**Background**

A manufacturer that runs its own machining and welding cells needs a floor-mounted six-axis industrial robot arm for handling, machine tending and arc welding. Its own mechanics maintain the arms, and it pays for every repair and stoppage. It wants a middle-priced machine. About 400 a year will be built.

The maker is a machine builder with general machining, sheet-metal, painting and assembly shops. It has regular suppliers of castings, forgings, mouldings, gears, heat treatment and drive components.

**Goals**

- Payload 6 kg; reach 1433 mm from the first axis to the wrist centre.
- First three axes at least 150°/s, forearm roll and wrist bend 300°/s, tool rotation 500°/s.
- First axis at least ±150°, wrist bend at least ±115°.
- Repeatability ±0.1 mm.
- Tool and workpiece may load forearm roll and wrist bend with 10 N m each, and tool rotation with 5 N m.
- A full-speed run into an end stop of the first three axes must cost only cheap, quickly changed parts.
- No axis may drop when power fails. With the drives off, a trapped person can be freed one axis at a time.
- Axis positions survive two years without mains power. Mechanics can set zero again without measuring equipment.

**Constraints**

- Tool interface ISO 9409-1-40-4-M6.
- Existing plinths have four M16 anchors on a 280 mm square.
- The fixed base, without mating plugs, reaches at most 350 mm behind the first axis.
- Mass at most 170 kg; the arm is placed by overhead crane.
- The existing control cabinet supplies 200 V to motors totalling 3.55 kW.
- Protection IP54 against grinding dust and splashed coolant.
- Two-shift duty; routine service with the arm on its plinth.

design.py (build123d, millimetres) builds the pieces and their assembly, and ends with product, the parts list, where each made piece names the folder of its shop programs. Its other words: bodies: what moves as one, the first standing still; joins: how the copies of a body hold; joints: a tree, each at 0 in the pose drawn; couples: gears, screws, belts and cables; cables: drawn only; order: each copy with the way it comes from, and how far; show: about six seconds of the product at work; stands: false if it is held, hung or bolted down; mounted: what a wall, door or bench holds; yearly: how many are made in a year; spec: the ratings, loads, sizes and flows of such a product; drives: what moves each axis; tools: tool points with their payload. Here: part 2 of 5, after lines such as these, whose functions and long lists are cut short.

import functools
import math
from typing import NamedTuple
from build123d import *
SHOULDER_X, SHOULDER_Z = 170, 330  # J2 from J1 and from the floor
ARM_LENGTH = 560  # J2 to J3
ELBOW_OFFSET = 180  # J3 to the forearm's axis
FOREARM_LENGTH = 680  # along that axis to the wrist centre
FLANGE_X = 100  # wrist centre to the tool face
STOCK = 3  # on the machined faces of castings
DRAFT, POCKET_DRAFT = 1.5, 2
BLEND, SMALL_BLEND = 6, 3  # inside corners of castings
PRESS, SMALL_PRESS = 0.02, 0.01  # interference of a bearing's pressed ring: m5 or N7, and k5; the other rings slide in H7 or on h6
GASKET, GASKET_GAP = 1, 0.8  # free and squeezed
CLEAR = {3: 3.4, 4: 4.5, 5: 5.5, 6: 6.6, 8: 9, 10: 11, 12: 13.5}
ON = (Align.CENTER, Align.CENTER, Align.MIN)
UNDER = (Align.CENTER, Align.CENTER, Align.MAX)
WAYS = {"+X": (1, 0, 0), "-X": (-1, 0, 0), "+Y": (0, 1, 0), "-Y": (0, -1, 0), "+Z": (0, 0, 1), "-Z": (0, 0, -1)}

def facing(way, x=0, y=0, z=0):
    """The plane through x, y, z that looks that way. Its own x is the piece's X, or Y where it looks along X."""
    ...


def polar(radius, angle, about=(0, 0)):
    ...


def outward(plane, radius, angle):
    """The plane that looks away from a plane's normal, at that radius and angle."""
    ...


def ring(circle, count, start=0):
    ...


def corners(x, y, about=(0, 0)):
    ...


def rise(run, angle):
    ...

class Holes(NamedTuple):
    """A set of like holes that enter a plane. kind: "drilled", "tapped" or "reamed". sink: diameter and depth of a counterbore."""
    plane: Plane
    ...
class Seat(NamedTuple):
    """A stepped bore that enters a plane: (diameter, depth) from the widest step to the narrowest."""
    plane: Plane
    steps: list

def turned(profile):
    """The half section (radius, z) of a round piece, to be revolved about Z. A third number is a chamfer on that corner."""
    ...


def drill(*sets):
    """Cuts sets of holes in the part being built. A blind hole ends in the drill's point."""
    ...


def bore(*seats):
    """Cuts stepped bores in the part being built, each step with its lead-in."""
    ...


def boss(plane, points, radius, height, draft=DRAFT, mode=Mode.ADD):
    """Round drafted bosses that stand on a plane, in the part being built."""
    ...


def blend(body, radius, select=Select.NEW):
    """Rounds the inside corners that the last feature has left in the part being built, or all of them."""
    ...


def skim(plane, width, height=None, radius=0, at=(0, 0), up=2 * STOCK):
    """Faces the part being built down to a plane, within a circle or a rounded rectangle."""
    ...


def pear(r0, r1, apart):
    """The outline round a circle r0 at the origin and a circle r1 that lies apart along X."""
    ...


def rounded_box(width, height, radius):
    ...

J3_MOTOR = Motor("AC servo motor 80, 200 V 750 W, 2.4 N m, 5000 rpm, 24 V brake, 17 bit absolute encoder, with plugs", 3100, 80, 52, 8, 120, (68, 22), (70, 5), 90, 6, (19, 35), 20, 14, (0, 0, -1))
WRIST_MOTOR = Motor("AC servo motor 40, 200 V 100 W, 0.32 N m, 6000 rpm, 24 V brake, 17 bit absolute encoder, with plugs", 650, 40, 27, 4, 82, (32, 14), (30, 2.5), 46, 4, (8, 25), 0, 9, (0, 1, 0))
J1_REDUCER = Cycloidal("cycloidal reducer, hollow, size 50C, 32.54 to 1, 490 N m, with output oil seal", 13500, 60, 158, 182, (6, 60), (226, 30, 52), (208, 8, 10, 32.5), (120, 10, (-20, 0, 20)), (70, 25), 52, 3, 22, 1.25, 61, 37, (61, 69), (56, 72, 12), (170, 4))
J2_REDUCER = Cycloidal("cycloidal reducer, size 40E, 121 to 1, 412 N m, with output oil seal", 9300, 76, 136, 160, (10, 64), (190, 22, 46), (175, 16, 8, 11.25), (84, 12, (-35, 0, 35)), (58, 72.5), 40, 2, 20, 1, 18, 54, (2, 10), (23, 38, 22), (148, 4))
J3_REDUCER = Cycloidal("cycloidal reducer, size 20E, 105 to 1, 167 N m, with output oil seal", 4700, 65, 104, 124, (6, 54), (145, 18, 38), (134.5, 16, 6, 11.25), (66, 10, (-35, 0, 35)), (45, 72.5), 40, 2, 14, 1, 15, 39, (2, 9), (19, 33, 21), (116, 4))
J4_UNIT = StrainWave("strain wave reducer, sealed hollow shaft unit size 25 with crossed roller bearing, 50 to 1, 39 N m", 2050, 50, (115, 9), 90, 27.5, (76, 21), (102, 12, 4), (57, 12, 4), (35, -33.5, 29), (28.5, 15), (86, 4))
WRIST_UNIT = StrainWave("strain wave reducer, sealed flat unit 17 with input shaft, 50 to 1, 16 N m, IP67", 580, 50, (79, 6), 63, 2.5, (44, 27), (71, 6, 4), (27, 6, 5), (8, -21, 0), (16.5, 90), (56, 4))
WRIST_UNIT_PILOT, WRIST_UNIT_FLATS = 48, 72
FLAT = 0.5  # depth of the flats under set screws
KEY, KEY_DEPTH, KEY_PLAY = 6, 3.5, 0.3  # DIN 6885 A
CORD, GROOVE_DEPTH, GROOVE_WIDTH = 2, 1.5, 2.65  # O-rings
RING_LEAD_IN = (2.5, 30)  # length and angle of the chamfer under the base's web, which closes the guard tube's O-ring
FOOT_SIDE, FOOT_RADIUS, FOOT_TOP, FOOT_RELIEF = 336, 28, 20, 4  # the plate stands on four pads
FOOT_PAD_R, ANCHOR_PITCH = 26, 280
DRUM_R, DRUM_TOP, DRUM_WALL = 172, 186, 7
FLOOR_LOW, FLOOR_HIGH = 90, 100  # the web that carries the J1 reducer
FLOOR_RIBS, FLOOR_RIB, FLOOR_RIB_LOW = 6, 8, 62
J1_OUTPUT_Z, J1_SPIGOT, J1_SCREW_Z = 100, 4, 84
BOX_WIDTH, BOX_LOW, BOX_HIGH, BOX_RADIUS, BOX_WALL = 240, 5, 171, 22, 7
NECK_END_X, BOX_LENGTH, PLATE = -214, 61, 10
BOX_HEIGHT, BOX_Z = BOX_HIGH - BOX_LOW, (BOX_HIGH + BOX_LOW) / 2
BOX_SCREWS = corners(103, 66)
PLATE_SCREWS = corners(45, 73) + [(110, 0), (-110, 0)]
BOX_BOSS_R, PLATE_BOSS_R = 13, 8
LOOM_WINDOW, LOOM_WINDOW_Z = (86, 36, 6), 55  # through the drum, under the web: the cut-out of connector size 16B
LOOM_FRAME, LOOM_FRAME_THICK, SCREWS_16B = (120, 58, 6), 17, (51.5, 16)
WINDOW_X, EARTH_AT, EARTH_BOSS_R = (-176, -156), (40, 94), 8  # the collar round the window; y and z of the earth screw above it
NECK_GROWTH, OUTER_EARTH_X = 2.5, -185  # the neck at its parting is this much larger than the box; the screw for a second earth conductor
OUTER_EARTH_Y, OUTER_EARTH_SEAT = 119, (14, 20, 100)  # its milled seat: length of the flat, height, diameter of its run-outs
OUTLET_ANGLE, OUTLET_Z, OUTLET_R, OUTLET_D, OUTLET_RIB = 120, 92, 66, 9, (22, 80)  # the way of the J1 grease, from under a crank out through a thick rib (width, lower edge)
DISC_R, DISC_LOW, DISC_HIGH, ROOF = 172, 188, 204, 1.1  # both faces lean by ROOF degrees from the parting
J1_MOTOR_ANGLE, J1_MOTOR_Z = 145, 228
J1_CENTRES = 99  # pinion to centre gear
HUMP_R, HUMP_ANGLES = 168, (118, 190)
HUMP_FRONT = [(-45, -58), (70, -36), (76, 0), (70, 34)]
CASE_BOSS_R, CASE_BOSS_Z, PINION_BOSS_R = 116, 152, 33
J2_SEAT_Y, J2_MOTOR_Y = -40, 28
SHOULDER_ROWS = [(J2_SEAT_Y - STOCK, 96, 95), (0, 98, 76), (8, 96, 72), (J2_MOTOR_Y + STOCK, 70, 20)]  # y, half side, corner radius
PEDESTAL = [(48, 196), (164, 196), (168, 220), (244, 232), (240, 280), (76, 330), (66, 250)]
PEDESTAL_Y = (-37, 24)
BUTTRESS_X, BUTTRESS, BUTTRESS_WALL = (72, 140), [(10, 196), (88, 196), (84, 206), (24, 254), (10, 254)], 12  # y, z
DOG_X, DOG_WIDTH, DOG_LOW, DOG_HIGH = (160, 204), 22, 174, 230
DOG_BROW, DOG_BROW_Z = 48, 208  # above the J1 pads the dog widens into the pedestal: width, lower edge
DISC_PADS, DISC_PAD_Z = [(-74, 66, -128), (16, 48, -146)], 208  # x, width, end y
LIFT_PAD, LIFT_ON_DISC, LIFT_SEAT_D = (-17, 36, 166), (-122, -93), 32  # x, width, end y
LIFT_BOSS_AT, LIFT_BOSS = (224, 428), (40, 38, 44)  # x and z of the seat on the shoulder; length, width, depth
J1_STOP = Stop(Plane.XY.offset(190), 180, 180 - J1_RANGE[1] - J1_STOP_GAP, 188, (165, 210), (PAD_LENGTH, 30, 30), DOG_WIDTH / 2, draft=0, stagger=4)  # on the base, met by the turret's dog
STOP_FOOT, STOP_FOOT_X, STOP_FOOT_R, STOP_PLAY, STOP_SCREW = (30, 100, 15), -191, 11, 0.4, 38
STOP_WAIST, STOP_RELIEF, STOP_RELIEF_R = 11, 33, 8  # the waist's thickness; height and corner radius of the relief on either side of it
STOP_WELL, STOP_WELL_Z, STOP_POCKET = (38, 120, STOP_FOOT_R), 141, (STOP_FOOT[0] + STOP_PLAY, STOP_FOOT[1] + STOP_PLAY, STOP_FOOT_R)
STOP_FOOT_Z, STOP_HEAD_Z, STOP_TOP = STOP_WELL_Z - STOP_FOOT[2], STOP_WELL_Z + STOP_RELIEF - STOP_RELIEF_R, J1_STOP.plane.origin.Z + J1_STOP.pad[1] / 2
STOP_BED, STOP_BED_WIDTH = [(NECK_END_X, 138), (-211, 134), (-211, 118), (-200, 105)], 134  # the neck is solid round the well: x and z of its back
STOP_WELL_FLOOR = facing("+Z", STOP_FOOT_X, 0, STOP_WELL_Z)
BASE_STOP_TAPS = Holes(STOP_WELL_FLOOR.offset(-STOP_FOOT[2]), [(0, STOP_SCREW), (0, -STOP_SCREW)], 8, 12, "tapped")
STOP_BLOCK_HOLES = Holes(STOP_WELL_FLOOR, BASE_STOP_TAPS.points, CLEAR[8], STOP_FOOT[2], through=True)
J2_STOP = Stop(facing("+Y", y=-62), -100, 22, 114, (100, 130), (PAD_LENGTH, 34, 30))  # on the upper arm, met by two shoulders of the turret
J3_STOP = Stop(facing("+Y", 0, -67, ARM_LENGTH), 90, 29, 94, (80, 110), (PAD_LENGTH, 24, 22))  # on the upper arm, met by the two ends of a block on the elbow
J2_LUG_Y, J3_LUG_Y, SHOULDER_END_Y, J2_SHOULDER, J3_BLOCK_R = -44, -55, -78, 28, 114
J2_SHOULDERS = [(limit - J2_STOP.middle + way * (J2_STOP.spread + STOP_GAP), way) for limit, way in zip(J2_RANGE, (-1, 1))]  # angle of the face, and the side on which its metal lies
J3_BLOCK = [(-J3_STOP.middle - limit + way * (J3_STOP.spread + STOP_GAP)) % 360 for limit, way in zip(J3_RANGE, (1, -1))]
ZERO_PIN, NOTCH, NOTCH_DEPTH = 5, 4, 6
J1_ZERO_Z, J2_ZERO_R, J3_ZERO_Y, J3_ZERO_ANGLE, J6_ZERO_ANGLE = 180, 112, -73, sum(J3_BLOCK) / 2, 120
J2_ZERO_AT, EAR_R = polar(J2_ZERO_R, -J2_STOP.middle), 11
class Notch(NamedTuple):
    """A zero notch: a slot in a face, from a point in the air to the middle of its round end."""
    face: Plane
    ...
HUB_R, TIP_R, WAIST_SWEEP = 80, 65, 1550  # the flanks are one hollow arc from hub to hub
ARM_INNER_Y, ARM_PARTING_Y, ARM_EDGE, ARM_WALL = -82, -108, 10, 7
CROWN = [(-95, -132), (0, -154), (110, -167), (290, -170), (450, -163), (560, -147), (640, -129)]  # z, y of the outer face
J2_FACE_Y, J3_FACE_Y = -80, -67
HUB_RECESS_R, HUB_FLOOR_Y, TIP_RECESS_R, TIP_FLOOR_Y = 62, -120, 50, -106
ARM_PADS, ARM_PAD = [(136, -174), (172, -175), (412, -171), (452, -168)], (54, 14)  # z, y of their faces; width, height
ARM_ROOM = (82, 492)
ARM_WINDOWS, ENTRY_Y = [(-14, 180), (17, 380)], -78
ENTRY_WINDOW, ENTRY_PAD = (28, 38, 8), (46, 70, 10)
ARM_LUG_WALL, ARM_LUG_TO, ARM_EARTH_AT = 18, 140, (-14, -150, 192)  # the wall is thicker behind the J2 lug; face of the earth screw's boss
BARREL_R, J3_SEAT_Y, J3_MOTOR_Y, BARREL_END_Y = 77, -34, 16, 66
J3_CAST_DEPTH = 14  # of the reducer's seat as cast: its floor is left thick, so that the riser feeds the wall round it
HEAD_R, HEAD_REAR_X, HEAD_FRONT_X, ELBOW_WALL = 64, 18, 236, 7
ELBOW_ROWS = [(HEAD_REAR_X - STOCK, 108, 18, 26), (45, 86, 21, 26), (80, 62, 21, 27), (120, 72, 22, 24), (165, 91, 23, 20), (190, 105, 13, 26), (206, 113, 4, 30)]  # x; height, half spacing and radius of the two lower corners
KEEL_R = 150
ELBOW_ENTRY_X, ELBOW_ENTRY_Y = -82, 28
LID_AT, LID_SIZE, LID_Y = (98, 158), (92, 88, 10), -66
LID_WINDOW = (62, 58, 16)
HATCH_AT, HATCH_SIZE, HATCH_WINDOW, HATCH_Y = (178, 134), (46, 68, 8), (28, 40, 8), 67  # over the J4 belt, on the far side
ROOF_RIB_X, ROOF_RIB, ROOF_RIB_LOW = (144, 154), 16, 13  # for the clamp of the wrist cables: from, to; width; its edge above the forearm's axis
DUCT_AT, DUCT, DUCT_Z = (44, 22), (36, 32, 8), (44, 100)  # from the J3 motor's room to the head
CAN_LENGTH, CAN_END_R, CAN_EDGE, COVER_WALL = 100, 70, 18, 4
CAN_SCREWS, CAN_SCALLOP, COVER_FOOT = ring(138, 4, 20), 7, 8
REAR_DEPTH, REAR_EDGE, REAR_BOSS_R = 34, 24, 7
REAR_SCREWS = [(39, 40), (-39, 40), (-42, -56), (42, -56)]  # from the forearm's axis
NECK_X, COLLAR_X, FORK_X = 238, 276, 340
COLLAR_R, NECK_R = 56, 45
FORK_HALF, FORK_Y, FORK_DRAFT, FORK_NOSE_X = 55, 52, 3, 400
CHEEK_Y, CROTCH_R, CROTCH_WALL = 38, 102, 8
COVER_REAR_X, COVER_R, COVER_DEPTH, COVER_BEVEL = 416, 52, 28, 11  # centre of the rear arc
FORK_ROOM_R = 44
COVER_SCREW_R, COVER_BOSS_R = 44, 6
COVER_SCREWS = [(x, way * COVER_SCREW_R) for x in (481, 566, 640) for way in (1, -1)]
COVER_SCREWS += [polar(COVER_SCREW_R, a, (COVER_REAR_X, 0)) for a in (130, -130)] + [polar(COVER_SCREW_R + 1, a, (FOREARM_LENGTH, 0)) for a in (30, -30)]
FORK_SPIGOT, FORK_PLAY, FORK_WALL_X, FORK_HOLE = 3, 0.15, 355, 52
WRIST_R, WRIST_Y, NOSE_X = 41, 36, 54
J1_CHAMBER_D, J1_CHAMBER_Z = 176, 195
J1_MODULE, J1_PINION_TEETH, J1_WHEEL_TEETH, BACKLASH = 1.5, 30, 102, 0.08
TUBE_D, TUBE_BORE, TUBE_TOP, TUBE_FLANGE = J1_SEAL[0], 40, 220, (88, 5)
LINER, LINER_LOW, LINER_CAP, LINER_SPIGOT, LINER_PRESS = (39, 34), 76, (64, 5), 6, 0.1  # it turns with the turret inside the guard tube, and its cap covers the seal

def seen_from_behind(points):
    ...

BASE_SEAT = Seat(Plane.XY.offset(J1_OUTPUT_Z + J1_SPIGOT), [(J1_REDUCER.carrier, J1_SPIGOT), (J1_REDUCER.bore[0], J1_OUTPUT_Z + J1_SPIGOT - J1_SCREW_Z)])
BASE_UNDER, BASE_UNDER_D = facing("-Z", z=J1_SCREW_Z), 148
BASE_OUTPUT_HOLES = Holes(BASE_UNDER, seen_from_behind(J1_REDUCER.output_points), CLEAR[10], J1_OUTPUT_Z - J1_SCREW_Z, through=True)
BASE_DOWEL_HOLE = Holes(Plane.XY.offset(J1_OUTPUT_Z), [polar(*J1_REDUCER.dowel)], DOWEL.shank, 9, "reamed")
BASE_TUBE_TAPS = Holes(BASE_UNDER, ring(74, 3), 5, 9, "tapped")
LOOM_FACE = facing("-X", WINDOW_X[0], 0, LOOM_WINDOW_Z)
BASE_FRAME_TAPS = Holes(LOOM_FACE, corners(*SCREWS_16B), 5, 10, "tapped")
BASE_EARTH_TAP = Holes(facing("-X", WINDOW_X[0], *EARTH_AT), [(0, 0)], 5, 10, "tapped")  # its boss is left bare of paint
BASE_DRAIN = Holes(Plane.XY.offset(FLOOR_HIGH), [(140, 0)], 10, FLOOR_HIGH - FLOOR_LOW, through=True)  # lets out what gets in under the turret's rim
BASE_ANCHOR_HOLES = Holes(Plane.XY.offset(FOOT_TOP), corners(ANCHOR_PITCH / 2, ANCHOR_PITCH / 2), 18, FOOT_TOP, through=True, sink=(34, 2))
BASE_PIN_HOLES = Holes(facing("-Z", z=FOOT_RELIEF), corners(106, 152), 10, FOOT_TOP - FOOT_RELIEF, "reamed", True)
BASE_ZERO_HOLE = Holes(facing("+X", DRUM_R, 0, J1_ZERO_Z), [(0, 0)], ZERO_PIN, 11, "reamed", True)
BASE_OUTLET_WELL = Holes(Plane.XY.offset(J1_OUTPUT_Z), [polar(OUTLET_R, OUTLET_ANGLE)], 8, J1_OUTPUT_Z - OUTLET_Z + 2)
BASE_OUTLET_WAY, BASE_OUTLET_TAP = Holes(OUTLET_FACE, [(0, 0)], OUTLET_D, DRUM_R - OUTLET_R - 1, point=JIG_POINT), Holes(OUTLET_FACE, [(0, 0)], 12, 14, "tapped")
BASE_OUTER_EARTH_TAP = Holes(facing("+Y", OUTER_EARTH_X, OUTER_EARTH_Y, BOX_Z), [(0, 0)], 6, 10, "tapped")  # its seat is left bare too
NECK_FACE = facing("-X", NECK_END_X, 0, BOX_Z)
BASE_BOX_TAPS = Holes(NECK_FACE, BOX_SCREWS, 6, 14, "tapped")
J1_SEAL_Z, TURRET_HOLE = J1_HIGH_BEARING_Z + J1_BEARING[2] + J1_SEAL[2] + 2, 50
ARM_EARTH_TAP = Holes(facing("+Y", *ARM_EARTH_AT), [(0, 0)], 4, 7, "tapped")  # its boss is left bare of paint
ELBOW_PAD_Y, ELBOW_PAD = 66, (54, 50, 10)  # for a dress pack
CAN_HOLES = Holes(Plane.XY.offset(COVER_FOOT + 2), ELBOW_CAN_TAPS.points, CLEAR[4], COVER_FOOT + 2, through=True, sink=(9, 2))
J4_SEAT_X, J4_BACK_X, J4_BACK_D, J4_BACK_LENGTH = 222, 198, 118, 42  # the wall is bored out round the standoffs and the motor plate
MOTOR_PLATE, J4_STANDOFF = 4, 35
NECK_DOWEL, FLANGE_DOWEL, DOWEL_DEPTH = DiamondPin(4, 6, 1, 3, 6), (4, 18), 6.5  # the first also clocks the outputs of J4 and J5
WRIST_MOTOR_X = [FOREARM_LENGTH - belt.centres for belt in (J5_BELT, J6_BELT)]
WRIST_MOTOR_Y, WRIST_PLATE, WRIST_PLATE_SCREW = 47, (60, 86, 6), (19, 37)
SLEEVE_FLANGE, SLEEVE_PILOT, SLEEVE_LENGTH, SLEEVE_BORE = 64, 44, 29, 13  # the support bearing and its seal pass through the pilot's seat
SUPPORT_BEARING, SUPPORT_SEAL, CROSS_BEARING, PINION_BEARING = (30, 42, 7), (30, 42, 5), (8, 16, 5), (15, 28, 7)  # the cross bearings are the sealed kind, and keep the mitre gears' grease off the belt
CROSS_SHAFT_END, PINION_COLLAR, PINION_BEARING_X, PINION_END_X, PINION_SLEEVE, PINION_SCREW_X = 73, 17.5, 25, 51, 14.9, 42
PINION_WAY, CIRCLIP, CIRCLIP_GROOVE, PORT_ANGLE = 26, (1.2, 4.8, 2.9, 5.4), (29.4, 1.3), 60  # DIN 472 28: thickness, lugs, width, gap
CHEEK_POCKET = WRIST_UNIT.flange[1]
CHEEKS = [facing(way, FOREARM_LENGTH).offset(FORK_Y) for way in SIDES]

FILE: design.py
FORK_SEATS = [Seat(cheek, [(flange + 1, CHEEK_POCKET), (pilot, FORK_Y - CHEEK_Y)]) for cheek, flange, pilot in zip(CHEEKS, (WRIST_UNIT.flange[0], SLEEVE_FLANGE), (WRIST_UNIT.body, SLEEVE_PILOT))]
FORK_CHEEK_TAPS = [Holes(cheek.offset(-CHEEK_POCKET), points, 4, FORK_Y - CHEEK_POCKET - CHEEK_Y, "tapped", True) for cheek, points in zip(CHEEKS, (ring(*WRIST_UNIT.case_screws[:2]), ring(55, 4, 45)))]
SLEEVE_HOLES = Holes(facing("-Z"), FORK_CHEEK_TAPS[1].points, CLEAR[4], CHEEK_POCKET, through=True)
WRIST_PLATE_TAPS = Holes(Plane.XY.offset(MOTOR_PLATE), WRIST_MOTOR.holes, 4, MOTOR_PLATE, "tapped", True)
SIDE_HOLES = Holes(Plane.XY.offset(COVER_DEPTH), COVER_SCREWS, CLEAR[4], COVER_DEPTH, through=True, sink=(8, COVER_DEPTH - 11))
J5_OUTPUT_Y, WRIST_WEB_Y = FORK_Y - WRIST_UNIT.output[1], 19
WRIST_DRIVE_SEAT = Seat(facing("+Y", y=WRIST_Y), [(WRIST_UNIT.body + 3, WRIST_Y - J5_OUTPUT_Y - 1.5), (WRIST_UNIT.output[0], WRIST_Y - J5_OUTPUT_Y)])
WRIST_SUPPORT_SEAT = Seat(facing("-Y", y=-WRIST_Y), [(SUPPORT_BEARING[1] - PRESS, WRIST_Y - FORK_Y + SLEEVE_LENGTH), (38, WRIST_Y + WRIST_WEB_Y)])
WRIST_NOSE_SEAT = Seat(facing("+X", NOSE_X), [(WRIST_UNIT_PILOT, 3), (PINION_BEARING[1], NOSE_X - PINION_BEARING_X), (PINION_WAY, NOSE_X - 7)])
WRIST_OUTPUT_HOLES = Holes(facing("+Y", y=J5_OUTPUT_Y), ring(*WRIST_UNIT.output_screws[:2]), CLEAR[5], J5_OUTPUT_Y - WRIST_WEB_Y, through=True)
WRIST_NOSE_TAPS = Holes(WRIST_NOSE_SEAT.plane, ring(*WRIST_UNIT.case_screws[:2], 30), 4, 9.5, "tapped")
WRIST_DOWEL_HOLE = Holes(WRIST_OUTPUT_HOLES.plane, seen_from_behind([polar(*WRIST_UNIT.dowel)]), NECK_DOWEL.shank, WRIST_OUTPUT_HOLES.depth, "reamed", True)
WRIST_PORTS = [Holes(outward(facing("+X", PINION_SCREW_X), WRIST_R + 3, PORT_ANGLE), [(0, 0)], 6, 31, "tapped", True), Holes(facing("-X", -WRIST_R - 3), [(0, 0)], 6, 26, "tapped", True)]  # for grease; the first also reaches the pinion's set screw
WRIST_NOTCHES = [Notch(WRIST_DRIVE_SEAT.plane, (0, -WRIST_R - 6), (0, 3 - WRIST_R)), Notch(WRIST_NOSE_SEAT.plane, polar(WRIST_R + 7, J6_ZERO_ANGLE), polar(WRIST_R - 3, J6_ZERO_ANGLE))]
PINION_TAP = Holes(facing("+X", PINION_SLEEVE / 2, 0, PINION_SCREW_X), [(0, 0)], 4, PINION_SLEEVE / 2 - 3, "tapped", True)

# ---------------------------------------------------------------- tool flange, ISO 9409-1-40-4-M6
J6_OUTPUT_X = NOSE_X + WRIST_UNIT.output[1]
HUB_D, HUB_SKIRT, HUB_WEB, HUB_HEIGHT, HUB_RECESS = 66, 1.5, 4, 6.5, 50  # the hub stands on the reducer's own screw circle, and the flange covers its screws
TOOL_X, TOOL_SPIGOT, TOOL_SPIGOT_D = J6_OUTPUT_X + HUB_HEIGHT, 2, HUB_RECESS - 0.04  # f7 in H7
TOOL_HOLLOW, TOOL_HOLLOW_D = facing("-Z", z=0.5), 38  # in the spigot, over the heads of the hub's screws
TOOL_HEIGHT, TOOL_RIM, TOOL_RECESS, TOOL_CIRCLE = FLANGE_X - TOOL_X, (50, 6), (25, 8), 40
HUB_HOLES = Holes(Plane.XY.offset(HUB_WEB), ring(*WRIST_UNIT.output_screws[:2]), CLEAR[5], HUB_WEB, through=True)
HUB_DOWEL_HOLE = Holes(HUB_HOLES.plane, [polar(*WRIST_UNIT.dowel)], FLANGE_DOWEL[0], HUB_WEB, "reamed", True)  # one dowel clocks the reducer, the hub and the flange
HUB_TAPS = Holes(Plane.XY.offset(HUB_HEIGHT), ring(58, 6), 3, HUB_HEIGHT + HUB_SKIRT, "tapped", True)
TOOL_TAPS = Holes(Plane.XY.offset(TOOL_HEIGHT), ring(TOOL_CIRCLE, 4, 45), 6, 7, "tapped")
TOOL_DOWEL_HOLE = Holes(TOOL_TAPS.plane, [polar(TOOL_CIRCLE / 2, 0)], 6, 7, "reamed")
TOOL_HOLES = Holes(Plane.XY.offset(TOOL_HEIGHT - TOOL_RIM[1]), HUB_TAPS.points, CLEAR[3], TOOL_HEIGHT - TOOL_RIM[1], through=True, sink=(6, 3.4))  # the heads lie below the shoulder, and leave the whole rim free for a tool's collar
TOOL_CLOCK_HOLE = Holes(TOOL_HOLLOW, seen_from_behind(HUB_DOWEL_HOLE.points), FLANGE_DOWEL[0], 5.5, "reamed")
HUB_NOTCH = Notch(HUB_TAPS.plane, polar(HUB_D / 2 + 6, J6_ZERO_ANGLE - 90), polar(HUB_D / 2 - 2, J6_ZERO_ANGLE - 90))

# ---------------------------------------------------------------- connector plate: z = 0 is its inner face
BOX_HOLES = Holes(Plane.XY.offset(BOX_LENGTH), BOX_SCREWS, CLEAR[6], BOX_LENGTH, through=True, sink=(11, 12))
BOX_PLATE_TAPS = Holes(BOX_HOLES.plane, PLATE_SCREWS, 5, 11, "tapped")
PLATE_SIZE = (BOX_WIDTH - 3, BOX_HEIGHT - 3, BOX_RADIUS - 1.5)
SOCKETS, SOCKET_FLANGE, SOCKET_CUTOUT = [(32, -38), (32, 38)], (113, 43, 5), (86, 35)  # power, signal; size 16B
SOCKET_HEIGHT, SOCKET_INSERT = 29, (78, 27, 18)
BUTTON_AT, BUTTON_D = (88, 0), 16
BOARD_AT, BOARD_SIZE, BOARD_SCREW, BOARD_STANDOFF, BOARD_STUD = (-66, 22), (60, 56, 1.6), (25, 23), 8, 5
BOARD_INLET, BOARD_OUTLET = (-8, 21), (22, 0)  # plugs of the battery and of the encoders
BATTERY_AT, BATTERY_FLANGE, BATTERY_SCREW, BATTERY_HOLE = (-70, -36), (50, 50, 5), 20, 32  # a holder whose cap is screwed off from outside
CELL, BATTERY_DEPTH, BATTERY_NECK, BATTERY_CAP = (26.2, 50), 42, (34, 1.5, 14), (40, BATTERY_FLANGE[2], 19)  # ER26500; the neck's thread, pitch and end; the cap's diameter, from, to
EARTH_BAR, EARTH_BAR_AT, EARTH_BAR_POST, EARTH_BAR_SCREW = (86, 8, 10), (32, 0), (20, 5), 38.5  # between the sockets, on two posts (length, stud) that bond the plate
EARTH_WAYS, EARTH_PITCH, EARTH_HOLE, EARTH_HOLE_Z = ("arm", "J2", "J3", "J5", "base", "J6", "J4", "J1", "socket"), 7.5, 4.5, 4  # one conductor in each terminal
PLATE_HOLES = Holes(Plane.XY.offset(PLATE), PLATE_SCREWS, CLEAR[5], PLATE, through=True)
PLATE_SOCKET_TAPS = Holes(PLATE_HOLES.plane, [p for at in SOCKETS for p in corners(*SCREWS_16B, at)] + corners(BATTERY_SCREW, BATTERY_SCREW, BATTERY_AT), 4, 6, "tapped")  # blind, like the next, so that none passes the seals
PLATE_INNER_TAPS = Holes(facing("-Z"), seen_from_behind(corners(*BOARD_SCREW, BOARD_AT)), 3, 6, "tapped")
PLATE_EARTH_TAPS = Holes(facing("-Z"), seen_from_behind([polar(EARTH_BAR_SCREW, a, EARTH_BAR_AT) for a in (0, 180)]), 4, 6.2, "tapped")  # their seats are left bare of paint


# ================================================================ castings as poured
def box_opening(draft_run=0, bosses=PLATE_SCREWS):
    """The opening of the connector box and of the base's neck, round its screw bosses."""
    with BuildSketch() as opening:
        RectangleRounded(BOX_WIDTH - 2 * (BOX_WALL + draft_run), BOX_HEIGHT - 2 * (BOX_WALL + draft_run), BOX_RADIUS)
        with Locations(BOX_SCREWS):
            Circle(BOX_BOSS_R + draft_run, mode=Mode.SUBTRACT)
        with Locations(bosses):
            Circle(PLATE_BOSS_R + draft_run, mode=Mode.SUBTRACT)
        offset(amount=-3)
        offset(amount=3)
    return opening.sketch


@functools.cache
def base_body():
    parting = Plane.XY.offset(FOOT_RELIEF)
    with BuildPart() as body:
        with BuildSketch(parting):
            RectangleRounded(FOOT_SIDE, FOOT_SIDE, FOOT_RADIUS)
        extrude(amount=FOOT_TOP - FOOT_RELIEF, taper=2 * DRAFT)
        fillet(body.edges().group_by(Axis.Z)[-1], 3)
        boss(parting, [(0, 0)], DRUM_R + 1, DRUM_TOP + STOCK - FOOT_RELIEF, ROOF)
        with BuildSketch(parting):  # neck for the connector box
            with Locations((NECK_END_X - STOCK - NECK_GROWTH, 0)):
                Rectangle(-NECK_END_X, BOX_WIDTH + 2 * NECK_GROWTH, align=(Align.MIN, Align.CENTER))
        neck = extrude(amount=BOX_HIGH - FOOT_RELIEF, taper=ROOF, mode=Mode.PRIVATE)
        add(neck.fillet(BOX_RADIUS - 2, neck.edges().group_by(Axis.Z)[-1].filter_by(Axis.X)))
        blend(body, BLEND, Select.ALL)
        boss(facing("-Z", z=FOOT_RELIEF), corners(ANCHOR_PITCH / 2, ANCHOR_PITCH / 2), FOOT_PAD_R, FOOT_RELIEF + STOCK, 5)
        with BuildPart(mode=Mode.SUBTRACT) as well:  # room of the J1 reducer
            boss(facing("-Z", z=DRUM_TOP + STOCK), [(0, 0)], DRUM_R - 2 - DRUM_WALL, DRUM_TOP + STOCK - FLOOR_HIGH)
            fillet(well.edges().sort_by(Axis.Z)[0], 8)
        boss(Plane.XY.offset(FLOOR_HIGH), [(0, 0)], 92, J1_SPIGOT + STOCK, 30)
    return body.part


@functools.cache
def base_core():
    """The rooms of the cables."""
    with BuildPart() as core:
        extrude(facing("+X", NECK_END_X - 40, 0, BOX_Z) * box_opening(bosses=PLATE_SCREWS[4:]), amount=140)  # of the small bosses it keeps those at its sides, for the earth screw
        Cylinder(DRUM_R, DRUM_TOP, align=ON, mode=Mode.SUBTRACT)
        with BuildSketch(facing("-Y")):  # bed of the J1 stop block, which stands back from the cables' loops
            high, low, inner = STOP_BED[0][1], STOP_BED[-1][1], 2 * DRUM_WALL - DRUM_R
            Polygon((NECK_END_X - 40, BOX_HIGH), (NECK_END_X - 40, high), *STOP_BED, (inner, low), (inner, BOX_HIGH), align=None)
        extrude(amount=STOP_BED_WIDTH / 2, both=True, mode=Mode.SUBTRACT)
        with BuildPart() as cellar:  # under the web, round its ribs
            boss(Plane.XY.offset(FOOT_RELIEF), [(0, 0)], DRUM_R - DRUM_WALL, FLOOR_LOW - FOOT_RELIEF)
            fillet(cellar.edges().sort_by(Axis.Z)[-1], 8)
            boss(facing("-Z", z=FLOOR_LOW), [(0, 0)], 82, FLOOR_LOW - J1_SCREW_Z + STOCK, 30, Mode.SUBTRACT)
            for k in range(FLOOR_RIBS):
                with BuildSketch(Plane.YZ.rotated((0, 0, (k + 0.5) * 360 / FLOOR_RIBS)).offset(76)):
                    Polygon((-FLOOR_RIB / 2, FLOOR_RIB_LOW), (FLOOR_RIB / 2, FLOOR_RIB_LOW), (FLOOR_RIB / 2 + 1, FLOOR_LOW), (-FLOOR_RIB / 2 - 1, FLOOR_LOW), align=None)
                rib = extrude(amount=DRUM_R, mode=Mode.PRIVATE)
                add(rib.cut(Pos(0, 0, FLOOR_RIB_LOW - 1) * Solid.make_cone(150, 72, FLOOR_LOW - FLOOR_RIB_LOW - 4)), mode=Mode.SUBTRACT)
            extrude(outward(Plane.XY.offset(FLOOR_LOW), 76, OUTLET_ANGLE) * rounded_box(OUTLET_RIB[0], 2 * (FLOOR_LOW - OUTLET_RIB[1]), 6), amount=DRUM_R, mode=Mode.SUBTRACT)
        extrude(LOOM_FACE * rounded_box(*LOOM_FRAME), amount=WINDOW_X[0] - WINDOW_X[1], mode=Mode.SUBTRACT)  # collar of the loom's entry frame
        extrude(BASE_EARTH_TAP.plane * Rot(0, 0, 90) * pear(EARTH_BOSS_R, EARTH_BOSS_R, 16), amount=-13, dir=WAYS["-X"], mode=Mode.SUBTRACT)
        extrude(LOOM_FACE * rounded_box(*LOOM_WINDOW), amount=-26)
    return core.part


def motor_outline(frame, corner):
    """A motor's square, its corners cut off at that distance from the axis."""
    half = frame / 2
    cut = corner * math.sqrt(2) - half
    return Face(Wire.make_polygon([(half, -cut), (half, cut), (cut, half), (-cut, half), (-half, cut), (-half, -cut), (-cut, -half), (cut, -half)]))


def roofed(low, high):
    """The slab between two heights whose faces lean in from the turret's parting."""
    lean = rise(200, ROOF)
    return Solid.extrude(Face(Wire.make_polygon([(-300, 0, low), (-300, 200, low + lean), (-300, 200, high - lean), (-300, 0, high), (-300, -200, high - lean), (-300, -200, low + lean)])), (600, 0, 0))


def drafted(face, height, draft=DRAFT):
    return Solid.extrude_taper(face if face.normal_at().Z > 0 else -face, (0, 0, height), draft)


def both_ways(outline, near, far, draft=DRAFT):
    """An outline in X and Z, drafted from y = 0 to the near (-y) and the far side."""
    return [Plane.XZ * drafted(outline, -near, draft), Plane.XZ * drafted(outline, far, draft).mirror(Plane.XY)]


def outline(points, radius):
    face = Face(Wire.make_polygon(points))
    return face.fillet_2d(radius, face.vertices())


@functools.cache
def turret_body():
    with BuildPart() as body:
        add(Pos(0, 0, DISC_LOW) * Solid.make_cylinder(DISC_R, DISC_HIGH - DISC_LOW) & roofed(DISC_LOW, DISC_HIGH))
        with BuildSketch(Plane.XY.offset(DISC_LOW), mode=Mode.PRIVATE) as plan:  # platform of the J1 motor
            with BuildLine():
                rim = CenterArc((0, 0), HUMP_R, HUMP_ANGLES[0], HUMP_ANGLES[1] - HUMP_ANGLES[0])
                Polyline(rim @ 1, *HUMP_FRONT, rim @ 0)
            make_face()
            fillet(plan.vertices().filter_by(lambda v: v.X < 0), 20)
        add(extrude(plan.sketch, amount=60, mode=Mode.PRIVATE) & roofed(DISC_LOW + 5, J1_MOTOR_Z + 5))
        under = Pos(0, 0, CASE_BOSS_Z - 10) * Rot(0, 0, J1_MOTOR_ANGLE) * pear(CASE_BOSS_R, PINION_BOSS_R, J1_CENTRES)
        add(Solid.extrude(under, (0, 0, 60)) & roofed(CASE_BOSS_Z - 4.5, DISC_HIGH - 4))
        blend(body, BLEND)
        for x, width, end in [*DISC_PADS, LIFT_PAD]:
            root = math.copysign(30, end)
            pad = Solid.extrude(Pos(0, 0, DISC_LOW) * outline([(x - width / 2 - 2.5, root), (x - width / 2, end), (x + width / 2, end), (x + width / 2 + 2.5, root)], 6), (0, 0, 40))
            add(pad & roofed(DISC_LOW + 5, DISC_PAD_Z + 4.5))
            blend(body, SMALL_BLEND)
        loft([Plane.XZ.offset(-y) * Pos(SHOULDER_X, SHOULDER_Z) * rounded_box(2 * half, 2 * half, r) for y, half, r in SHOULDER_ROWS], ruled=True)
        add(both_ways(outline(PEDESTAL, 8), *PEDESTAL_Y))
        for x in BUTTRESS_X:
            rib = Solid.extrude(facing("+X", x - BUTTRESS_WALL) * Face(Wire.make_polygon(BUTTRESS)), (2 * BUTTRESS_WALL, 0, 0))
            add(rib & Plane.XZ * drafted(Pos(x, 225) * Face.make_rect(BUTTRESS_WALL + 2, 120), 110).mirror(Plane.XY))
        add(both_ways(outline([(DOG_X[0], DISC_LOW + 2), (DISC_R + 5, DISC_LOW + 2), (DISC_R + 5, DOG_LOW), (DOG_X[1], DOG_LOW), (DOG_X[1], DOG_HIGH), (DOG_X[0], DOG_HIGH)], 3), -DOG_WIDTH / 2, DOG_WIDTH / 2))
        add(both_ways(outline([(DOG_X[0] - 4, DISC_HIGH - 6), (DISC_R - 3, DISC_HIGH - 6), (DISC_R - 3, DOG_BROW_Z), (DOG_X[1] + 1, DOG_BROW_Z), (DOG_X[1] + 1, DOG_HIGH + 2), (DOG_X[0] - 4, DOG_HIGH + 2)], 3), -DOG_BROW / 2, DOG_BROW / 2))
        grow, (inner, outer) = rise(-J2_STOP.plane.origin.Y, DRAFT), J2_STOP.reach
        for angle, way in J2_SHOULDERS:  # each on an ear that runs back along the shoulder
            for start, near in ((inner - 24, J2_SEAT_Y), (inner, SHOULDER_END_Y)):
                face = Pos((start + outer) / 2, way * J2_SHOULDER / 2) * rounded_box(outer - start, J2_SHOULDER + 2 * grow, 4)
                add(both_ways(Pos(SHOULDER_X, SHOULDER_Z) * Rot(0, 0, angle) * face, near, 6))
        add(both_ways(Pos(SHOULDER_X, SHOULDER_Z) * Rot(0, 0, -J2_STOP.middle) * Pos(J2_ZERO_R - 24, 0) * pear(EAR_R + 6, EAR_R, 24), J2_SEAT_Y, 4))  # for the zero pin
        add(both_ways(Pos(LIFT_BOSS_AT[0], LIFT_BOSS_AT[1] + 2 - LIFT_BOSS[2] / 2) * rounded_box(*LIFT_BOSS[::2], 3), -LIFT_BOSS[1] / 2, LIFT_BOSS[1] / 2))
        boss(facing("+Y", SHOULDER_X, J2_SEAT_Y - STOCK, SHOULDER_Z), [(0, 0)], J2_REDUCER.carrier / 2 + 2, 37, 2 * DRAFT, Mode.SUBTRACT)
    return body.part


@functools.cache
def turret_core():
    """The chamber of the centre gear, with its prints."""
    with BuildPart() as core:
        revolve(turned([(0, CASE_BOSS_Z - 35), (J1_CHAMBER_D / 2 - STOCK, CASE_BOSS_Z - 35), (J1_CHAMBER_D / 2 - STOCK, J1_CHAMBER_Z - STOCK, 3), (TURRET_HOLE / 2 - STOCK, J1_CHAMBER_Z - STOCK), (TURRET_HOLE / 2 - STOCK, J1_MOTOR_Z + 25), (0, J1_MOTOR_Z + 25)]), Axis.Z)
    return core.part


def arm_outline(inset=0):
    """The upper arm seen along its joints."""
    a, b = WAIST_SWEEP + HUB_R, WAIST_SWEEP + TIP_R
    z = (a * a - b * b + ARM_LENGTH ** 2) / (2 * ARM_LENGTH)
    centre, tip = Vector(math.sqrt(a * a - z * z), z), Vector(0, ARM_LENGTH)
    low, waist, high = centre * (HUB_R - inset) / a, centre - (WAIST_SWEEP + inset, 0), tip + (centre - tip) * (TIP_R - inset) / b
    other = lambda p: Vector(-p.X, p.Y)
    return Face(Wire([Edge.make_three_point_arc(low, waist, high), Edge.make_three_point_arc(high, tip + (0, TIP_R - inset), other(high)),
                      Edge.make_three_point_arc(other(high), other(waist), other(low)), Edge.make_three_point_arc(other(low), (0, inset - HUB_R), low)]))

def arm_blank(inset=0):
    """The crowned, drafted body of the upper arm, or with an inset its room."""
    with BuildPart() as blank:
        with Locations((0, ARM_PARTING_Y, 0)):
            add(both_ways(arm_outline(inset), -80, ARM_INNER_Y - inset - ARM_PARTING_Y))
        with BuildSketch(Plane.YZ.offset(-2 * HUB_R)):
            with BuildLine():
                crown = Spline([(y + inset, z) for z, y in CROWN])
                Polyline(crown @ 1, (-220, CROWN[-1][0]), (-220, CROWN[0][0]), crown @ 0)
            make_face()
        extrude(amount=4 * HUB_R, dir=(1, 0, 0), mode=Mode.SUBTRACT)
        fillet([e for e in blank.edges() if max(v.Y for v in e.vertices()) < ARM_PARTING_Y - 1], ARM_EDGE - inset / 2)
        fillet(blank.edges().group_by(Axis.Y)[-1], ARM_EDGE - 2 - inset / 2)
    return blank.part


@functools.cache
def arm_body():
    inner = facing("+Y", y=ARM_INNER_Y - 10)
    with BuildPart() as body:
        add(arm_blank())
        boss(inner, [(0, 0)], HUB_R - 1.5, J2_FACE_Y + STOCK - inner.origin.Y)
        boss(inner, [(0, -ARM_LENGTH)], TIP_R - 1.5, J3_FACE_Y + STOCK - inner.origin.Y)
        blend(body, BLEND, Select.ALL)
        for stop, end in ((J2_STOP, J2_LUG_Y), (J3_STOP, J3_LUG_Y)):
            add(stop.lug(stop.plane.origin.Y - ARM_INNER_Y + 2, end - stop.plane.origin.Y))
            blend(body, SMALL_BLEND)
        for x, z in ARM_WINDOWS:
            extrude(facing("+Y", x, ARM_INNER_Y - 2, z) * rounded_box(*ENTRY_PAD), amount=ENTRY_Y + STOCK - ARM_INNER_Y + 2, taper=3 * DRAFT)
        for z, y in ARM_PADS:  # for the clips of a dress pack
            extrude(facing("-Y", 0, y + 11, z) * rounded_box(ARM_PAD[0] + 4, ARM_PAD[1] + 4, 7), amount=13, taper=10)
            blend(body, BLEND - 1)
        for z, radius, floor in ((0, HUB_RECESS_R, HUB_FLOOR_Y), (ARM_LENGTH, TIP_RECESS_R, TIP_FLOOR_Y)):
            recess = facing("-Y", 0, floor - STOCK, z).location * Solid.make_cone(radius - 1, radius - 1 + rise(70, POCKET_DRAFT), 70)
            add(recess.fillet(3, recess.edges().sort_by(Axis.Y)[-1:]), mode=Mode.SUBTRACT)
    return body.part


@functools.cache
def arm_core():
    with BuildPart() as core:
        add(arm_blank(ARM_WALL))
        for z, radius in ((0, ARM_ROOM[0]), (ARM_LENGTH, ARM_LENGTH - ARM_ROOM[1])):
            boss(facing("-Y", z=z), [(0, 0)], radius, 200, 0.01, Mode.SUBTRACT)
        with Locations(facing("-Y", y=ARM_INNER_Y)):
            Cylinder(ARM_LUG_TO, ARM_LUG_WALL, align=ON, mode=Mode.SUBTRACT)
        boss(ARM_EARTH_TAP.plane.offset(-20), [(0, 0)], EARTH_BOSS_R + 1, 20, 2 * DRAFT, Mode.SUBTRACT)
        for x, z in ARM_WINDOWS:
            extrude(facing("+Y", x, ARM_PARTING_Y, z) * rounded_box(*ENTRY_WINDOW), amount=65, taper=POCKET_DRAFT)
    return core.part


def egg(z, half, radius, inset=0):
    """A section of the elbow, the forearm's axis at the origin: round above, two rounded corners at height z below."""
    low, top, r, keel = Vector(half, z - ELBOW_OFFSET), HEAD_R - inset, radius - inset, KEEL_R - inset
    out = Vector(polar(1, math.degrees(math.atan2(low.Y, low.X) + math.acos((top - r) / low.length))))
    centre = Vector(0, low.Y + math.sqrt((keel - r) ** 2 - half ** 2))
    down = (low - centre).normalized()
    a, b, c, d = out * top, low + out * r, low + (out + down).normalized() * r, low + down * r
    other = lambda p: Vector(-p.X, p.Y)
    arc, line = Edge.make_three_point_arc, Edge.make_line
    return Face(Wire([arc(a, (0, top), other(a)), line(other(a), other(b)), arc(other(b), other(c), other(d)), arc(other(d), centre - (0, keel), d), arc(d, c, b), line(b, a)]))


def head_plane(x):
    return facing("+X", x, 0, ELBOW_OFFSET)


@functools.cache
def elbow_body():
    with BuildPart() as body:
        loft([head_plane(x) * egg(*row) for x, *row in ELBOW_ROWS])
        boss(head_plane(ELBOW_ROWS[-1][0] - 8), [(0, 0)], HEAD_R - 1, HEAD_FRONT_X + STOCK - ELBOW_ROWS[-1][0] + 8, 0.01)
        boss(facing("-Y"), [(0, 0)], BARREL_R + 1.5, STOCK - J3_SEAT_Y, DRAFT)
        boss(facing("+Y"), [(0, 0)], BARREL_R + 1.5, BARREL_END_Y + STOCK, ROOF)
        blend(body, SMALL_BLEND)
        add(both_ways(Pos(DUCT_AT[0], sum(DUCT_Z) / 2) * rounded_box(DUCT[0] + 2 * ELBOW_WALL, DUCT_Z[1] - DUCT_Z[0] + 8, 4), J3_SEAT_Y - STOCK, DUCT_AT[1] + DUCT[1] / 2 + ELBOW_WALL))
        grow = math.degrees(rise(-J3_STOP.plane.origin.Y, DRAFT) / J3_STOP.radius)
        low, high = J3_BLOCK[0] - grow, J3_BLOCK[1] + grow  # the block that the J3 pads meet
        add(Plane.XZ * drafted(outline([polar(BARREL_R - 3, low), polar(J3_BLOCK_R, low), polar(J3_BLOCK_R, high), polar(BARREL_R - 3, high)], 4), -SHOULDER_END_Y))
        boss(facing("+Y", y=J3_SEAT_Y - STOCK), [(0, 0)], J3_REDUCER.carrier / 2 + 1, J3_CAST_DEPTH, 3 * DRAFT, Mode.SUBTRACT)
        add(Plane.XZ.offset(10) * drafted(Pos(LID_AT) * rounded_box(*(v + 3 for v in LID_SIZE)), STOCK - LID_Y - 10))
        blend(body, BLEND)
        add(Plane.XZ.offset(-10) * drafted(Pos(LID_AT) * rounded_box(*(v + 3 for v in ELBOW_PAD)), ELBOW_PAD_Y - 10).mirror(Plane.XY))
        blend(body, SMALL_BLEND)
        add(Plane.XZ.offset(-10) * drafted(Pos(HATCH_AT) * rounded_box(*(v + 3 for v in HATCH_SIZE)), HATCH_Y + STOCK - 10).mirror(Plane.XY))
        blend(body, SMALL_BLEND)
        add(both_ways(Pos(ELBOW_ENTRY_X + 9.6, 0) * rounded_box(25, ENTRY_PAD[0] + 3, 4), ELBOW_ENTRY_Y - ENTRY_PAD[1] / 2, ELBOW_ENTRY_Y + ENTRY_PAD[1] / 2))
        blend(body, SMALL_BLEND)
    return body.part


@functools.cache
def elbow_core():
    """The rooms of the J4 drive and of the J3 motor, the duct between them, and their prints."""
    front = J4_BACK_X - 2
    with BuildPart() as core:
        loft([head_plane(x) * egg(*row, ELBOW_WALL) for x, *row in ELBOW_ROWS])
        extrude(head_plane(ELBOW_ROWS[0][0]) * egg(*ELBOW_ROWS[0][1:], ELBOW_WALL), amount=-30)
        with Locations(head_plane(front)):
            Box(200, 300, 50, align=ON, mode=Mode.SUBTRACT)
        boss(head_plane(front - 5), [(0, 0)], J4_UNIT.body / 2 - STOCK, 80, 0.01)
        boss(head_plane(ELBOW_ROWS[0][0] - 31), REAR_SCREWS, REAR_BOSS_R + 1, 56, mode=Mode.SUBTRACT)
        with Locations(facing("-Y", y=J3_SEAT_Y - 5)):  # wall round the J3 reducer
            Cylinder(BARREL_R - 1, 8 - J3_SEAT_Y, align=UNDER, mode=Mode.SUBTRACT)
        with BuildPart() as room:
            with Locations(facing("+Y", y=3)):
                Cylinder(BARREL_R - ELBOW_WALL, BARREL_END_Y + 30, align=ON)
            fillet(room.edges().sort_by(Axis.Y)[0], 4)
            extrude(facing("+Y") * motor_outline(J3_MOTOR.frame + 4, J3_MOTOR.corner + 1), amount=J3_MOTOR_Y + STOCK, taper=DRAFT, mode=Mode.SUBTRACT)
            boss(facing("+Y", y=BARREL_END_Y - 18), [(x, -z) for x, z in CAN_SCREWS], REAR_BOSS_R, 50, 0.01, Mode.SUBTRACT)
        extrude(Pos(*DUCT_AT, DUCT_Z[0]) * rounded_box(*DUCT), amount=DUCT_Z[1] - DUCT_Z[0])
        add(Plane.XZ.offset(20) * drafted(Pos(LID_AT) * rounded_box(*LID_WINDOW), 75))
        add(Plane.XZ.offset(-20) * drafted(Pos(HATCH_AT) * rounded_box(*(v + 2 for v in HATCH_WINDOW)), 75).mirror(Plane.XY))
        extrude(head_plane(ROOF_RIB_X[0]) * Pos(0, ROOF_RIB_LOW + 25) * rounded_box(ROOF_RIB, 50, 4), amount=ROOF_RIB_X[1] - ROOF_RIB_X[0], mode=Mode.SUBTRACT)
    return core.part


def can_blank(inset=0):
    """The cup over the J3 motor, mouth on z = 0; with an inset, its room."""
    with BuildPart() as cup:
        with Locations((0, 0, -STOCK)):
            Cone(BARREL_R - inset, CAN_END_R - inset, CAN_LENGTH + STOCK - inset, align=ON)
        fillet(cup.edges().sort_by(Axis.Z)[-1], CAN_EDGE - inset)
    return cup.part


def rear_blank(inset=0):
    """The dome over the elbow's rear, mouth on z = 0, the forearm's axis at the origin; with an inset, its room."""
    with BuildPart() as dome:
        add(Pos(0, 0, -STOCK) * drafted(egg(*ELBOW_ROWS[0][1:], inset), REAR_DEPTH + STOCK - inset, 2 * DRAFT))
        fillet(dome.edges().group_by(Axis.Z)[-1], REAR_EDGE - inset)
    return dome.part


def scallops(grow, depth):
    """Cuts the grooves that let in the screws of the J3 motor's cover."""
    for x, y in CAN_HOLES.points:
        groove = Pos(x, y) * Rot(0, 0, math.degrees(math.atan2(y, x))) * pear(CAN_SCALLOP + 2 + grow, CAN_SCALLOP + 6 + grow, 20)
        add(Pos(0, 0, CAN_LENGTH + COVER_FOOT + 2) * drafted(groove, depth).mirror(Plane.XY), mode=Mode.SUBTRACT)


@functools.cache
def can_body():
    with BuildPart() as cup:
        add(can_blank())
        scallops(0, CAN_LENGTH)
    return cup.part


@functools.cache
def can_core():
    with BuildPart() as room:
        add(can_blank(COVER_WALL))
        scallops(COVER_WALL, CAN_LENGTH + 20)
    return room.part


def cover_room(blank, screws, radius, depth):
    """The room of a cover, round a boss at each screw."""
    with BuildPart() as room:
        add(blank(COVER_WALL))
        boss(facing("-Z", z=depth), seen_from_behind(screws), radius + rise(depth, DRAFT), depth + STOCK + 1, mode=Mode.SUBTRACT)
    return room.part


@functools.cache
def rear_core():
    return cover_room(rear_blank, REAR_SCREWS, REAR_BOSS_R, REAR_DEPTH)


@functools.cache
def side_core():
    return cover_room(side_blank, COVER_SCREWS, COVER_BOSS_R + 0.5, COVER_DEPTH)


@functools.cache
def box_casting():
    with BuildPart() as frame:
        add(Pos(0, 0, -STOCK) * drafted(rounded_box(BOX_WIDTH, BOX_HEIGHT, BOX_RADIUS), BOX_LENGTH + 2 * STOCK, ROOF))
        loft([Pos(0, 0, -STOCK) * box_opening(rise(BOX_LENGTH + 2 * STOCK, DRAFT)), Pos(0, 0, BOX_LENGTH + STOCK) * box_opening()], mode=Mode.SUBTRACT)
    return frame.part


def cover_outline(inset=0):
    return Pos(COVER_REAR_X, 0) * pear(COVER_R - inset, COVER_R - inset, FOREARM_LENGTH - COVER_REAR_X)


def side_blank(inset=0):
    """A side cover of the forearm, mouth on z = 0; with an inset, its room."""
    with BuildPart() as shell:
        extrude(Pos(0, 0, -STOCK) * cover_outline(inset), amount=COVER_DEPTH + STOCK - inset, taper=2 * DRAFT)
        chamfer(shell.edges().group_by(Axis.Z)[-1], COVER_BEVEL - inset * 0.6)
        fillet(shell.edges().group_by(Axis.Z)[-1] + shell.edges().group_by(Axis.Z)[-3], 8 - inset)
    return shell.part


@functools.cache
def fork_body():
    with BuildPart() as body:
        with BuildSketch(mode=Mode.PRIVATE) as side:
            with Locations((FOREARM_LENGTH, 0)):
                Circle(FORK_HALF)
            with Locations(((FORK_X - 20 + FOREARM_LENGTH) / 2, 0)):
                Rectangle(FOREARM_LENGTH - FORK_X + 20, 2 * FORK_HALF)
        add(both_ways(side.face(), -FORK_Y - STOCK, FORK_Y + STOCK, FORK_DRAFT))
        with BuildSketch():  # the nose flows out of the round neck
            with BuildLine():
                flare = Spline((FORK_X - FORK_SPIGOT - STOCK, NECK_R - 1), (FORK_NOSE_X, 80), tangents=((1, 0.25), (1, 0.55)))
                Polyline(flare @ 1, (800, 80), (800, 0), (FORK_X - FORK_SPIGOT - STOCK - 1.5, 0), flare @ 0)
            make_face()
        revolve(axis=Axis.X, mode=Mode.INTERSECT)
        for way in ("-Y", "+Y"):  # room of the wrist motors, drawn to both sides
            loft([facing(way) * fork_opening(rise(FORK_Y + STOCK, DRAFT)), facing(way).offset(FORK_Y + STOCK) * fork_opening(0)], mode=Mode.SUBTRACT)
    return body.part


def fork_opening(inset):
    with BuildSketch() as opening:
        add(Pos(COVER_REAR_X, 0) * pear(FORK_ROOM_R - inset, FORK_ROOM_R - inset, 200))
        with Locations((FOREARM_LENGTH, 0)):
            Circle(CROTCH_R + CROTCH_WALL + inset, mode=Mode.SUBTRACT)
        with Locations([p for p in COVER_SCREWS if p[0] < FOREARM_LENGTH - CROTCH_R]):
            Circle(COVER_BOSS_R + inset, mode=Mode.SUBTRACT)
        for x in WRIST_MOTOR_X:  # ribs that carry the motor plates
            with Locations(corners(WRIST_PLATE_SCREW[0], WRIST_PLATE_SCREW[1] + 5, (x, 0))):
                SlotCenterToCenter(10, 2 * (COVER_BOSS_R - 0.5 + inset), rotation=90, mode=Mode.SUBTRACT)
    return opening.face()


@functools.cache
def fork_cores():
    """The gap in which the wrist swings, and the nose's chamber."""
    with BuildPart() as gap:
        with Locations(facing("-Y", FOREARM_LENGTH)):
            Cylinder(CROTCH_R, 2 * CHEEK_Y)
        fillet(gap.edges().filter_by(GeomType.CIRCLE), 6)
    with BuildPart() as nose:
        r = FORK_HOLE / 2 - STOCK
        revolve(facing("+X") * turned([(0, FORK_X - 40), (r, FORK_X - 40), (r, FORK_WALL_X + 2), (FORK_ROOM_R + 1, FORK_WALL_X + 2, 2), (FORK_ROOM_R + 1, 396), (FORK_ROOM_R - 8, 412), (0, 412)]), Axis.X)
    return gap.part, nose.part


@functools.cache
def wrist_body():
    with BuildPart() as body:
        with BuildSketch(mode=Mode.PRIVATE) as side:
            Circle(WRIST_R + 1)
            Rectangle(NOSE_X + STOCK + 1, 2 * WRIST_R + 2, align=(Align.MIN, Align.CENTER))
        add(both_ways(side.face(), -WRIST_Y - STOCK, WRIST_Y + STOCK))
        with BuildSketch():
            with BuildLine():
                flare = Spline((NOSE_X + STOCK + 2, WRIST_R - 1), (5, 60), tangents=((-1, 0.1), (-1, 0.5)))
                Polyline(flare @ 1, (-60, 60), (-60, 0), (NOSE_X + STOCK + 2, 0), flare @ 0)
            make_face()
        revolve(axis=Axis.X, mode=Mode.INTERSECT)
        boss(facing("+Y", y=-WRIST_Y - STOCK), [(0, 0)], 16, WRIST_Y + STOCK - 1, 3, Mode.SUBTRACT)
        boss(facing("-Y", y=WRIST_Y + STOCK), [(0, 0)], 30, 9.5, 5, Mode.SUBTRACT)
    return body.part


# ================================================================ made pieces
def gear_outline(module, teeth):
    """Involute teeth of 20 degrees, one of them on +X."""
    pitch, alpha = module * teeth / 2, math.radians(20)
    base, tip, root = pitch * math.cos(alpha), pitch + module, pitch - 1.25 * module
    involute = lambda a: math.tan(a) - a
    half = lambda r: math.degrees((module * math.pi / 2 - BACKLASH) / (2 * pitch) + involute(alpha) - involute(math.acos(min(base / r, 1))))
    low, edges = max(root, base), []
    for k in range(teeth):
        at = lambda r, way, k=k: polar(r, k * 360 / teeth + way * half(r))
        for way in (-1, 1):
            edges.append(Edge.make_three_point_arc(at(low, way), at((low + tip) / 2, way), at(tip, way)))
            if root < base:
                edges.append(Edge.make_line(at(root, way), at(low, way)))
        edges.append(Edge.make_three_point_arc(at(tip, -1), at(tip, 0), at(tip, 1)))
        edges.append(Edge.make_three_point_arc(at(root, 1), polar(root, (k + 0.5) * 360 / teeth), at(root, -1, k + 1)))
    return Face(Wire(edges))


def teeth_between(low, high, module, teeth):
    """Adds a toothed disc to the part being built."""
    extrude(Pos(0, 0, low) * gear_outline(module, teeth), amount=high - low, dir=(0, 0, 1))


def keyway(bore_d, low, high):
    with Locations((0, 0, low)):
        Box(bore_d / 2 + KEY - KEY_DEPTH + KEY_PLAY, KEY, high - low, align=(Align.MIN, Align.CENTER, Align.MIN), mode=Mode.SUBTRACT)


def flat(d, angle, z, length):
    """Mills a flat for a set screw on a shaft along Z."""
    with Locations(Rot(0, 0, angle) * Pos(d / 2 - FLAT, 0, z)):
        Box(d, d, length, align=(Align.MIN, Align.CENTER, Align.CENTER), mode=Mode.SUBTRACT)


def slot(plane, start, end, width, up):
    """Mills a slot down to a plane in the part being built."""
    with BuildSketch(plane) as path:
        SlotCenterPoint((Vector(start) + Vector(end)) / 2, end, width)
    extrude(path.sketch, amount=up, mode=Mode.SUBTRACT)


def notch(*marks):
    for mark in marks:
        slot(mark.floor, mark.start, mark.end, NOTCH, NOTCH_DEPTH)


def hoop(inner, outer, low, high):
    return turned([(inner, low), (outer, low), (outer, high), (inner, high)])


def ring_groove(d, z):
    """Cuts the groove for an O-ring that seals in a bore d."""
    revolve(hoop(d / 2 - GROOVE_DEPTH, d / 2 + 1, z - GROOVE_WIDTH / 2, z + GROOVE_WIDTH / 2), Axis.Z, mode=Mode.SUBTRACT)


def make_base():
    with BuildPart() as base:
        add(base_body())
        add(base_core(), mode=Mode.SUBTRACT)
        skim(facing("-Z"), 2 * FOOT_SIDE)
        skim(Plane.XY.offset(DRUM_TOP), 2 * DRUM_R + 3)
        skim(BASE_SEAT.plane, 190, up=STOCK + 1)
        skim(BASE_UNDER, BASE_UNDER_D + 14, up=STOCK + 1)
        skim(NECK_FACE, 2 * FOOT_SIDE, up=4 * STOCK)
        for anchor in BASE_ANCHOR_HOLES.points:
            skim(BASE_ANCHOR_HOLES.plane, BASE_ANCHOR_HOLES.sink[0], at=anchor)
        skim(STOP_WELL_FLOOR, *STOP_WELL, up=BOX_HIGH + STOCK - STOP_WELL_Z)
        skim(BASE_STOP_TAPS.plane, *STOP_POCKET, up=STOP_FOOT[2])
        length, height, across = OUTER_EARTH_SEAT
        with BuildSketch(Plane(origin=(OUTER_EARTH_X, OUTER_EARTH_Y + across / 2, BOX_Z))):
            SlotCenterToCenter(length, across)
        extrude(amount=height / 2, both=True, mode=Mode.SUBTRACT)
        bore(BASE_SEAT)
        boss(BASE_UNDER.reverse(), [(0, 0)], J1_REDUCER.bore[0] / 2 + rise(*RING_LEAD_IN), *RING_LEAD_IN, Mode.SUBTRACT)
        drill(BASE_OUTPUT_HOLES, BASE_DOWEL_HOLE, BASE_TUBE_TAPS, BASE_FRAME_TAPS, BASE_EARTH_TAP, BASE_DRAIN, BASE_ANCHOR_HOLES, BASE_PIN_HOLES, BASE_BOX_TAPS)
        drill(BASE_STOP_TAPS, BASE_ZERO_HOLE, BASE_OUTLET_WELL, BASE_OUTLET_WAY, BASE_OUTLET_TAP, BASE_OUTER_EARTH_TAP)
    return base.part


def make_j1_stop_block():
    """It stands where it does on the base."""
    length, width, _ = STOP_FOOT
    with BuildPart() as block:
        extrude(BASE_STOP_TAPS.plane * rounded_box(length, width, STOP_FOOT_R), amount=STOP_TOP - STOP_FOOT_Z)
        with BuildSketch(facing("+X", STOP_FOOT_X, 0, STOP_WELL_Z)):  # the reliefs that leave the waist
            with Locations([(way * (STOP_WAIST + width) / 2, STOP_RELIEF / 2) for way in (1, -1)]):
                RectangleRounded(width, STOP_RELIEF, STOP_RELIEF_R)
        extrude(amount=length, both=True, mode=Mode.SUBTRACT)
        for way in (1, -1):  # the head's flanks lie square to the dog
            with BuildSketch(Plane(J1_STOP.flank(way, J1_STOP.radius, width / 2) * facing("+X", z=STOP_HEAD_Z).location)):
                RectangleRounded(width, width, SMALL_BLEND, align=(Align.CENTER, Align.MIN))
            extrude(amount=width / 2, both=True, mode=Mode.SUBTRACT)
        drill(STOP_BLOCK_HOLES, *J1_STOP.taps)
    return block.part


def make_connector_box():
    with BuildPart() as box:
        add(box_casting())
        skim(facing("-Z"), 2 * BOX_WIDTH)
        skim(BOX_HOLES.plane, 2 * BOX_WIDTH)
        drill(BOX_HOLES, BOX_PLATE_TAPS)
    return box.part


def gasket(outer, inner, *holes):
    """A flat gasket, drawn free, about the middle of its squeezed gap. holes: (points, diameter)."""
    with BuildPart() as sheet:
        with BuildSketch(Plane.XY.offset((GASKET_GAP - GASKET) / 2)):
            add(outer)
            add(inner, mode=Mode.SUBTRACT)
            for points, d in holes:
                with Locations(points):
                    Circle(d / 2 + 3)
                    Circle(d / 2, mode=Mode.SUBTRACT)
        extrude(amount=GASKET)
    return sheet.part


def make_box_gasket():
    return gasket(rounded_box(*PLATE_SIZE), box_opening(2), (BOX_SCREWS, CLEAR[6]), (PLATE_SCREWS, CLEAR[5]))


def make_connector_plate():
    with BuildPart() as plate:
        with BuildSketch():
            RectangleRounded(*PLATE_SIZE)
            with Locations(SOCKETS):
                RectangleRounded(*SOCKET_CUTOUT, 2, mode=Mode.SUBTRACT)
            with Locations(BUTTON_AT):
                Circle(BUTTON_D / 2 + 0.1, mode=Mode.SUBTRACT)
            with Locations(BATTERY_AT):
                Circle(BATTERY_HOLE / 2, mode=Mode.SUBTRACT)
        extrude(amount=PLATE)
        drill(PLATE_HOLES, PLATE_SOCKET_TAPS, PLATE_INNER_TAPS, PLATE_EARTH_TAPS)
    return plate.part


def make_battery_board():
    with BuildPart() as board:
        with BuildSketch():
            RectangleRounded(*BOARD_SIZE[:2], 2)
            with Locations(corners(*BOARD_SCREW)):
                Circle(1.6, mode=Mode.SUBTRACT)
        extrude(amount=BOARD_SIZE[2])
    return board.part


J1_TUBE_HOLES = Holes(facing("-Z", z=J1_SCREW_Z - TUBE_FLANGE[1]), BASE_TUBE_TAPS.points, CLEAR[5], TUBE_FLANGE[1], through=True)
J1_TUBE_SEAL, J1_TUBE_STEP = (J1_REDUCER.bore[0], J1_SCREW_Z + 6), J1_SCREW_Z + 12
J1_TUBE_PROFILE = [(TUBE_BORE / 2, J1_TUBE_HOLES.plane.origin.Z, 1.5), (TUBE_FLANGE[0] / 2, J1_TUBE_HOLES.plane.origin.Z, 0.5), (TUBE_FLANGE[0] / 2, J1_SCREW_Z), (J1_REDUCER.bore[0] / 2 - 0.03, J1_SCREW_Z),
                   (J1_REDUCER.bore[0] / 2 - 0.03, J1_TUBE_STEP, 0.5), (TUBE_D / 2, J1_TUBE_STEP), (TUBE_D / 2, TUBE_TOP, 1), (TUBE_BORE / 2, TUBE_TOP, 1)]


def make_j1_guard_tube():
    with BuildPart() as tube:
        revolve(turned(J1_TUBE_PROFILE), Axis.Z)
        ring_groove(*J1_TUBE_SEAL)
        drill(J1_TUBE_HOLES)
    return tube.part


LINER_TOP = J1_MOTOR_Z + LINER_CAP[1]
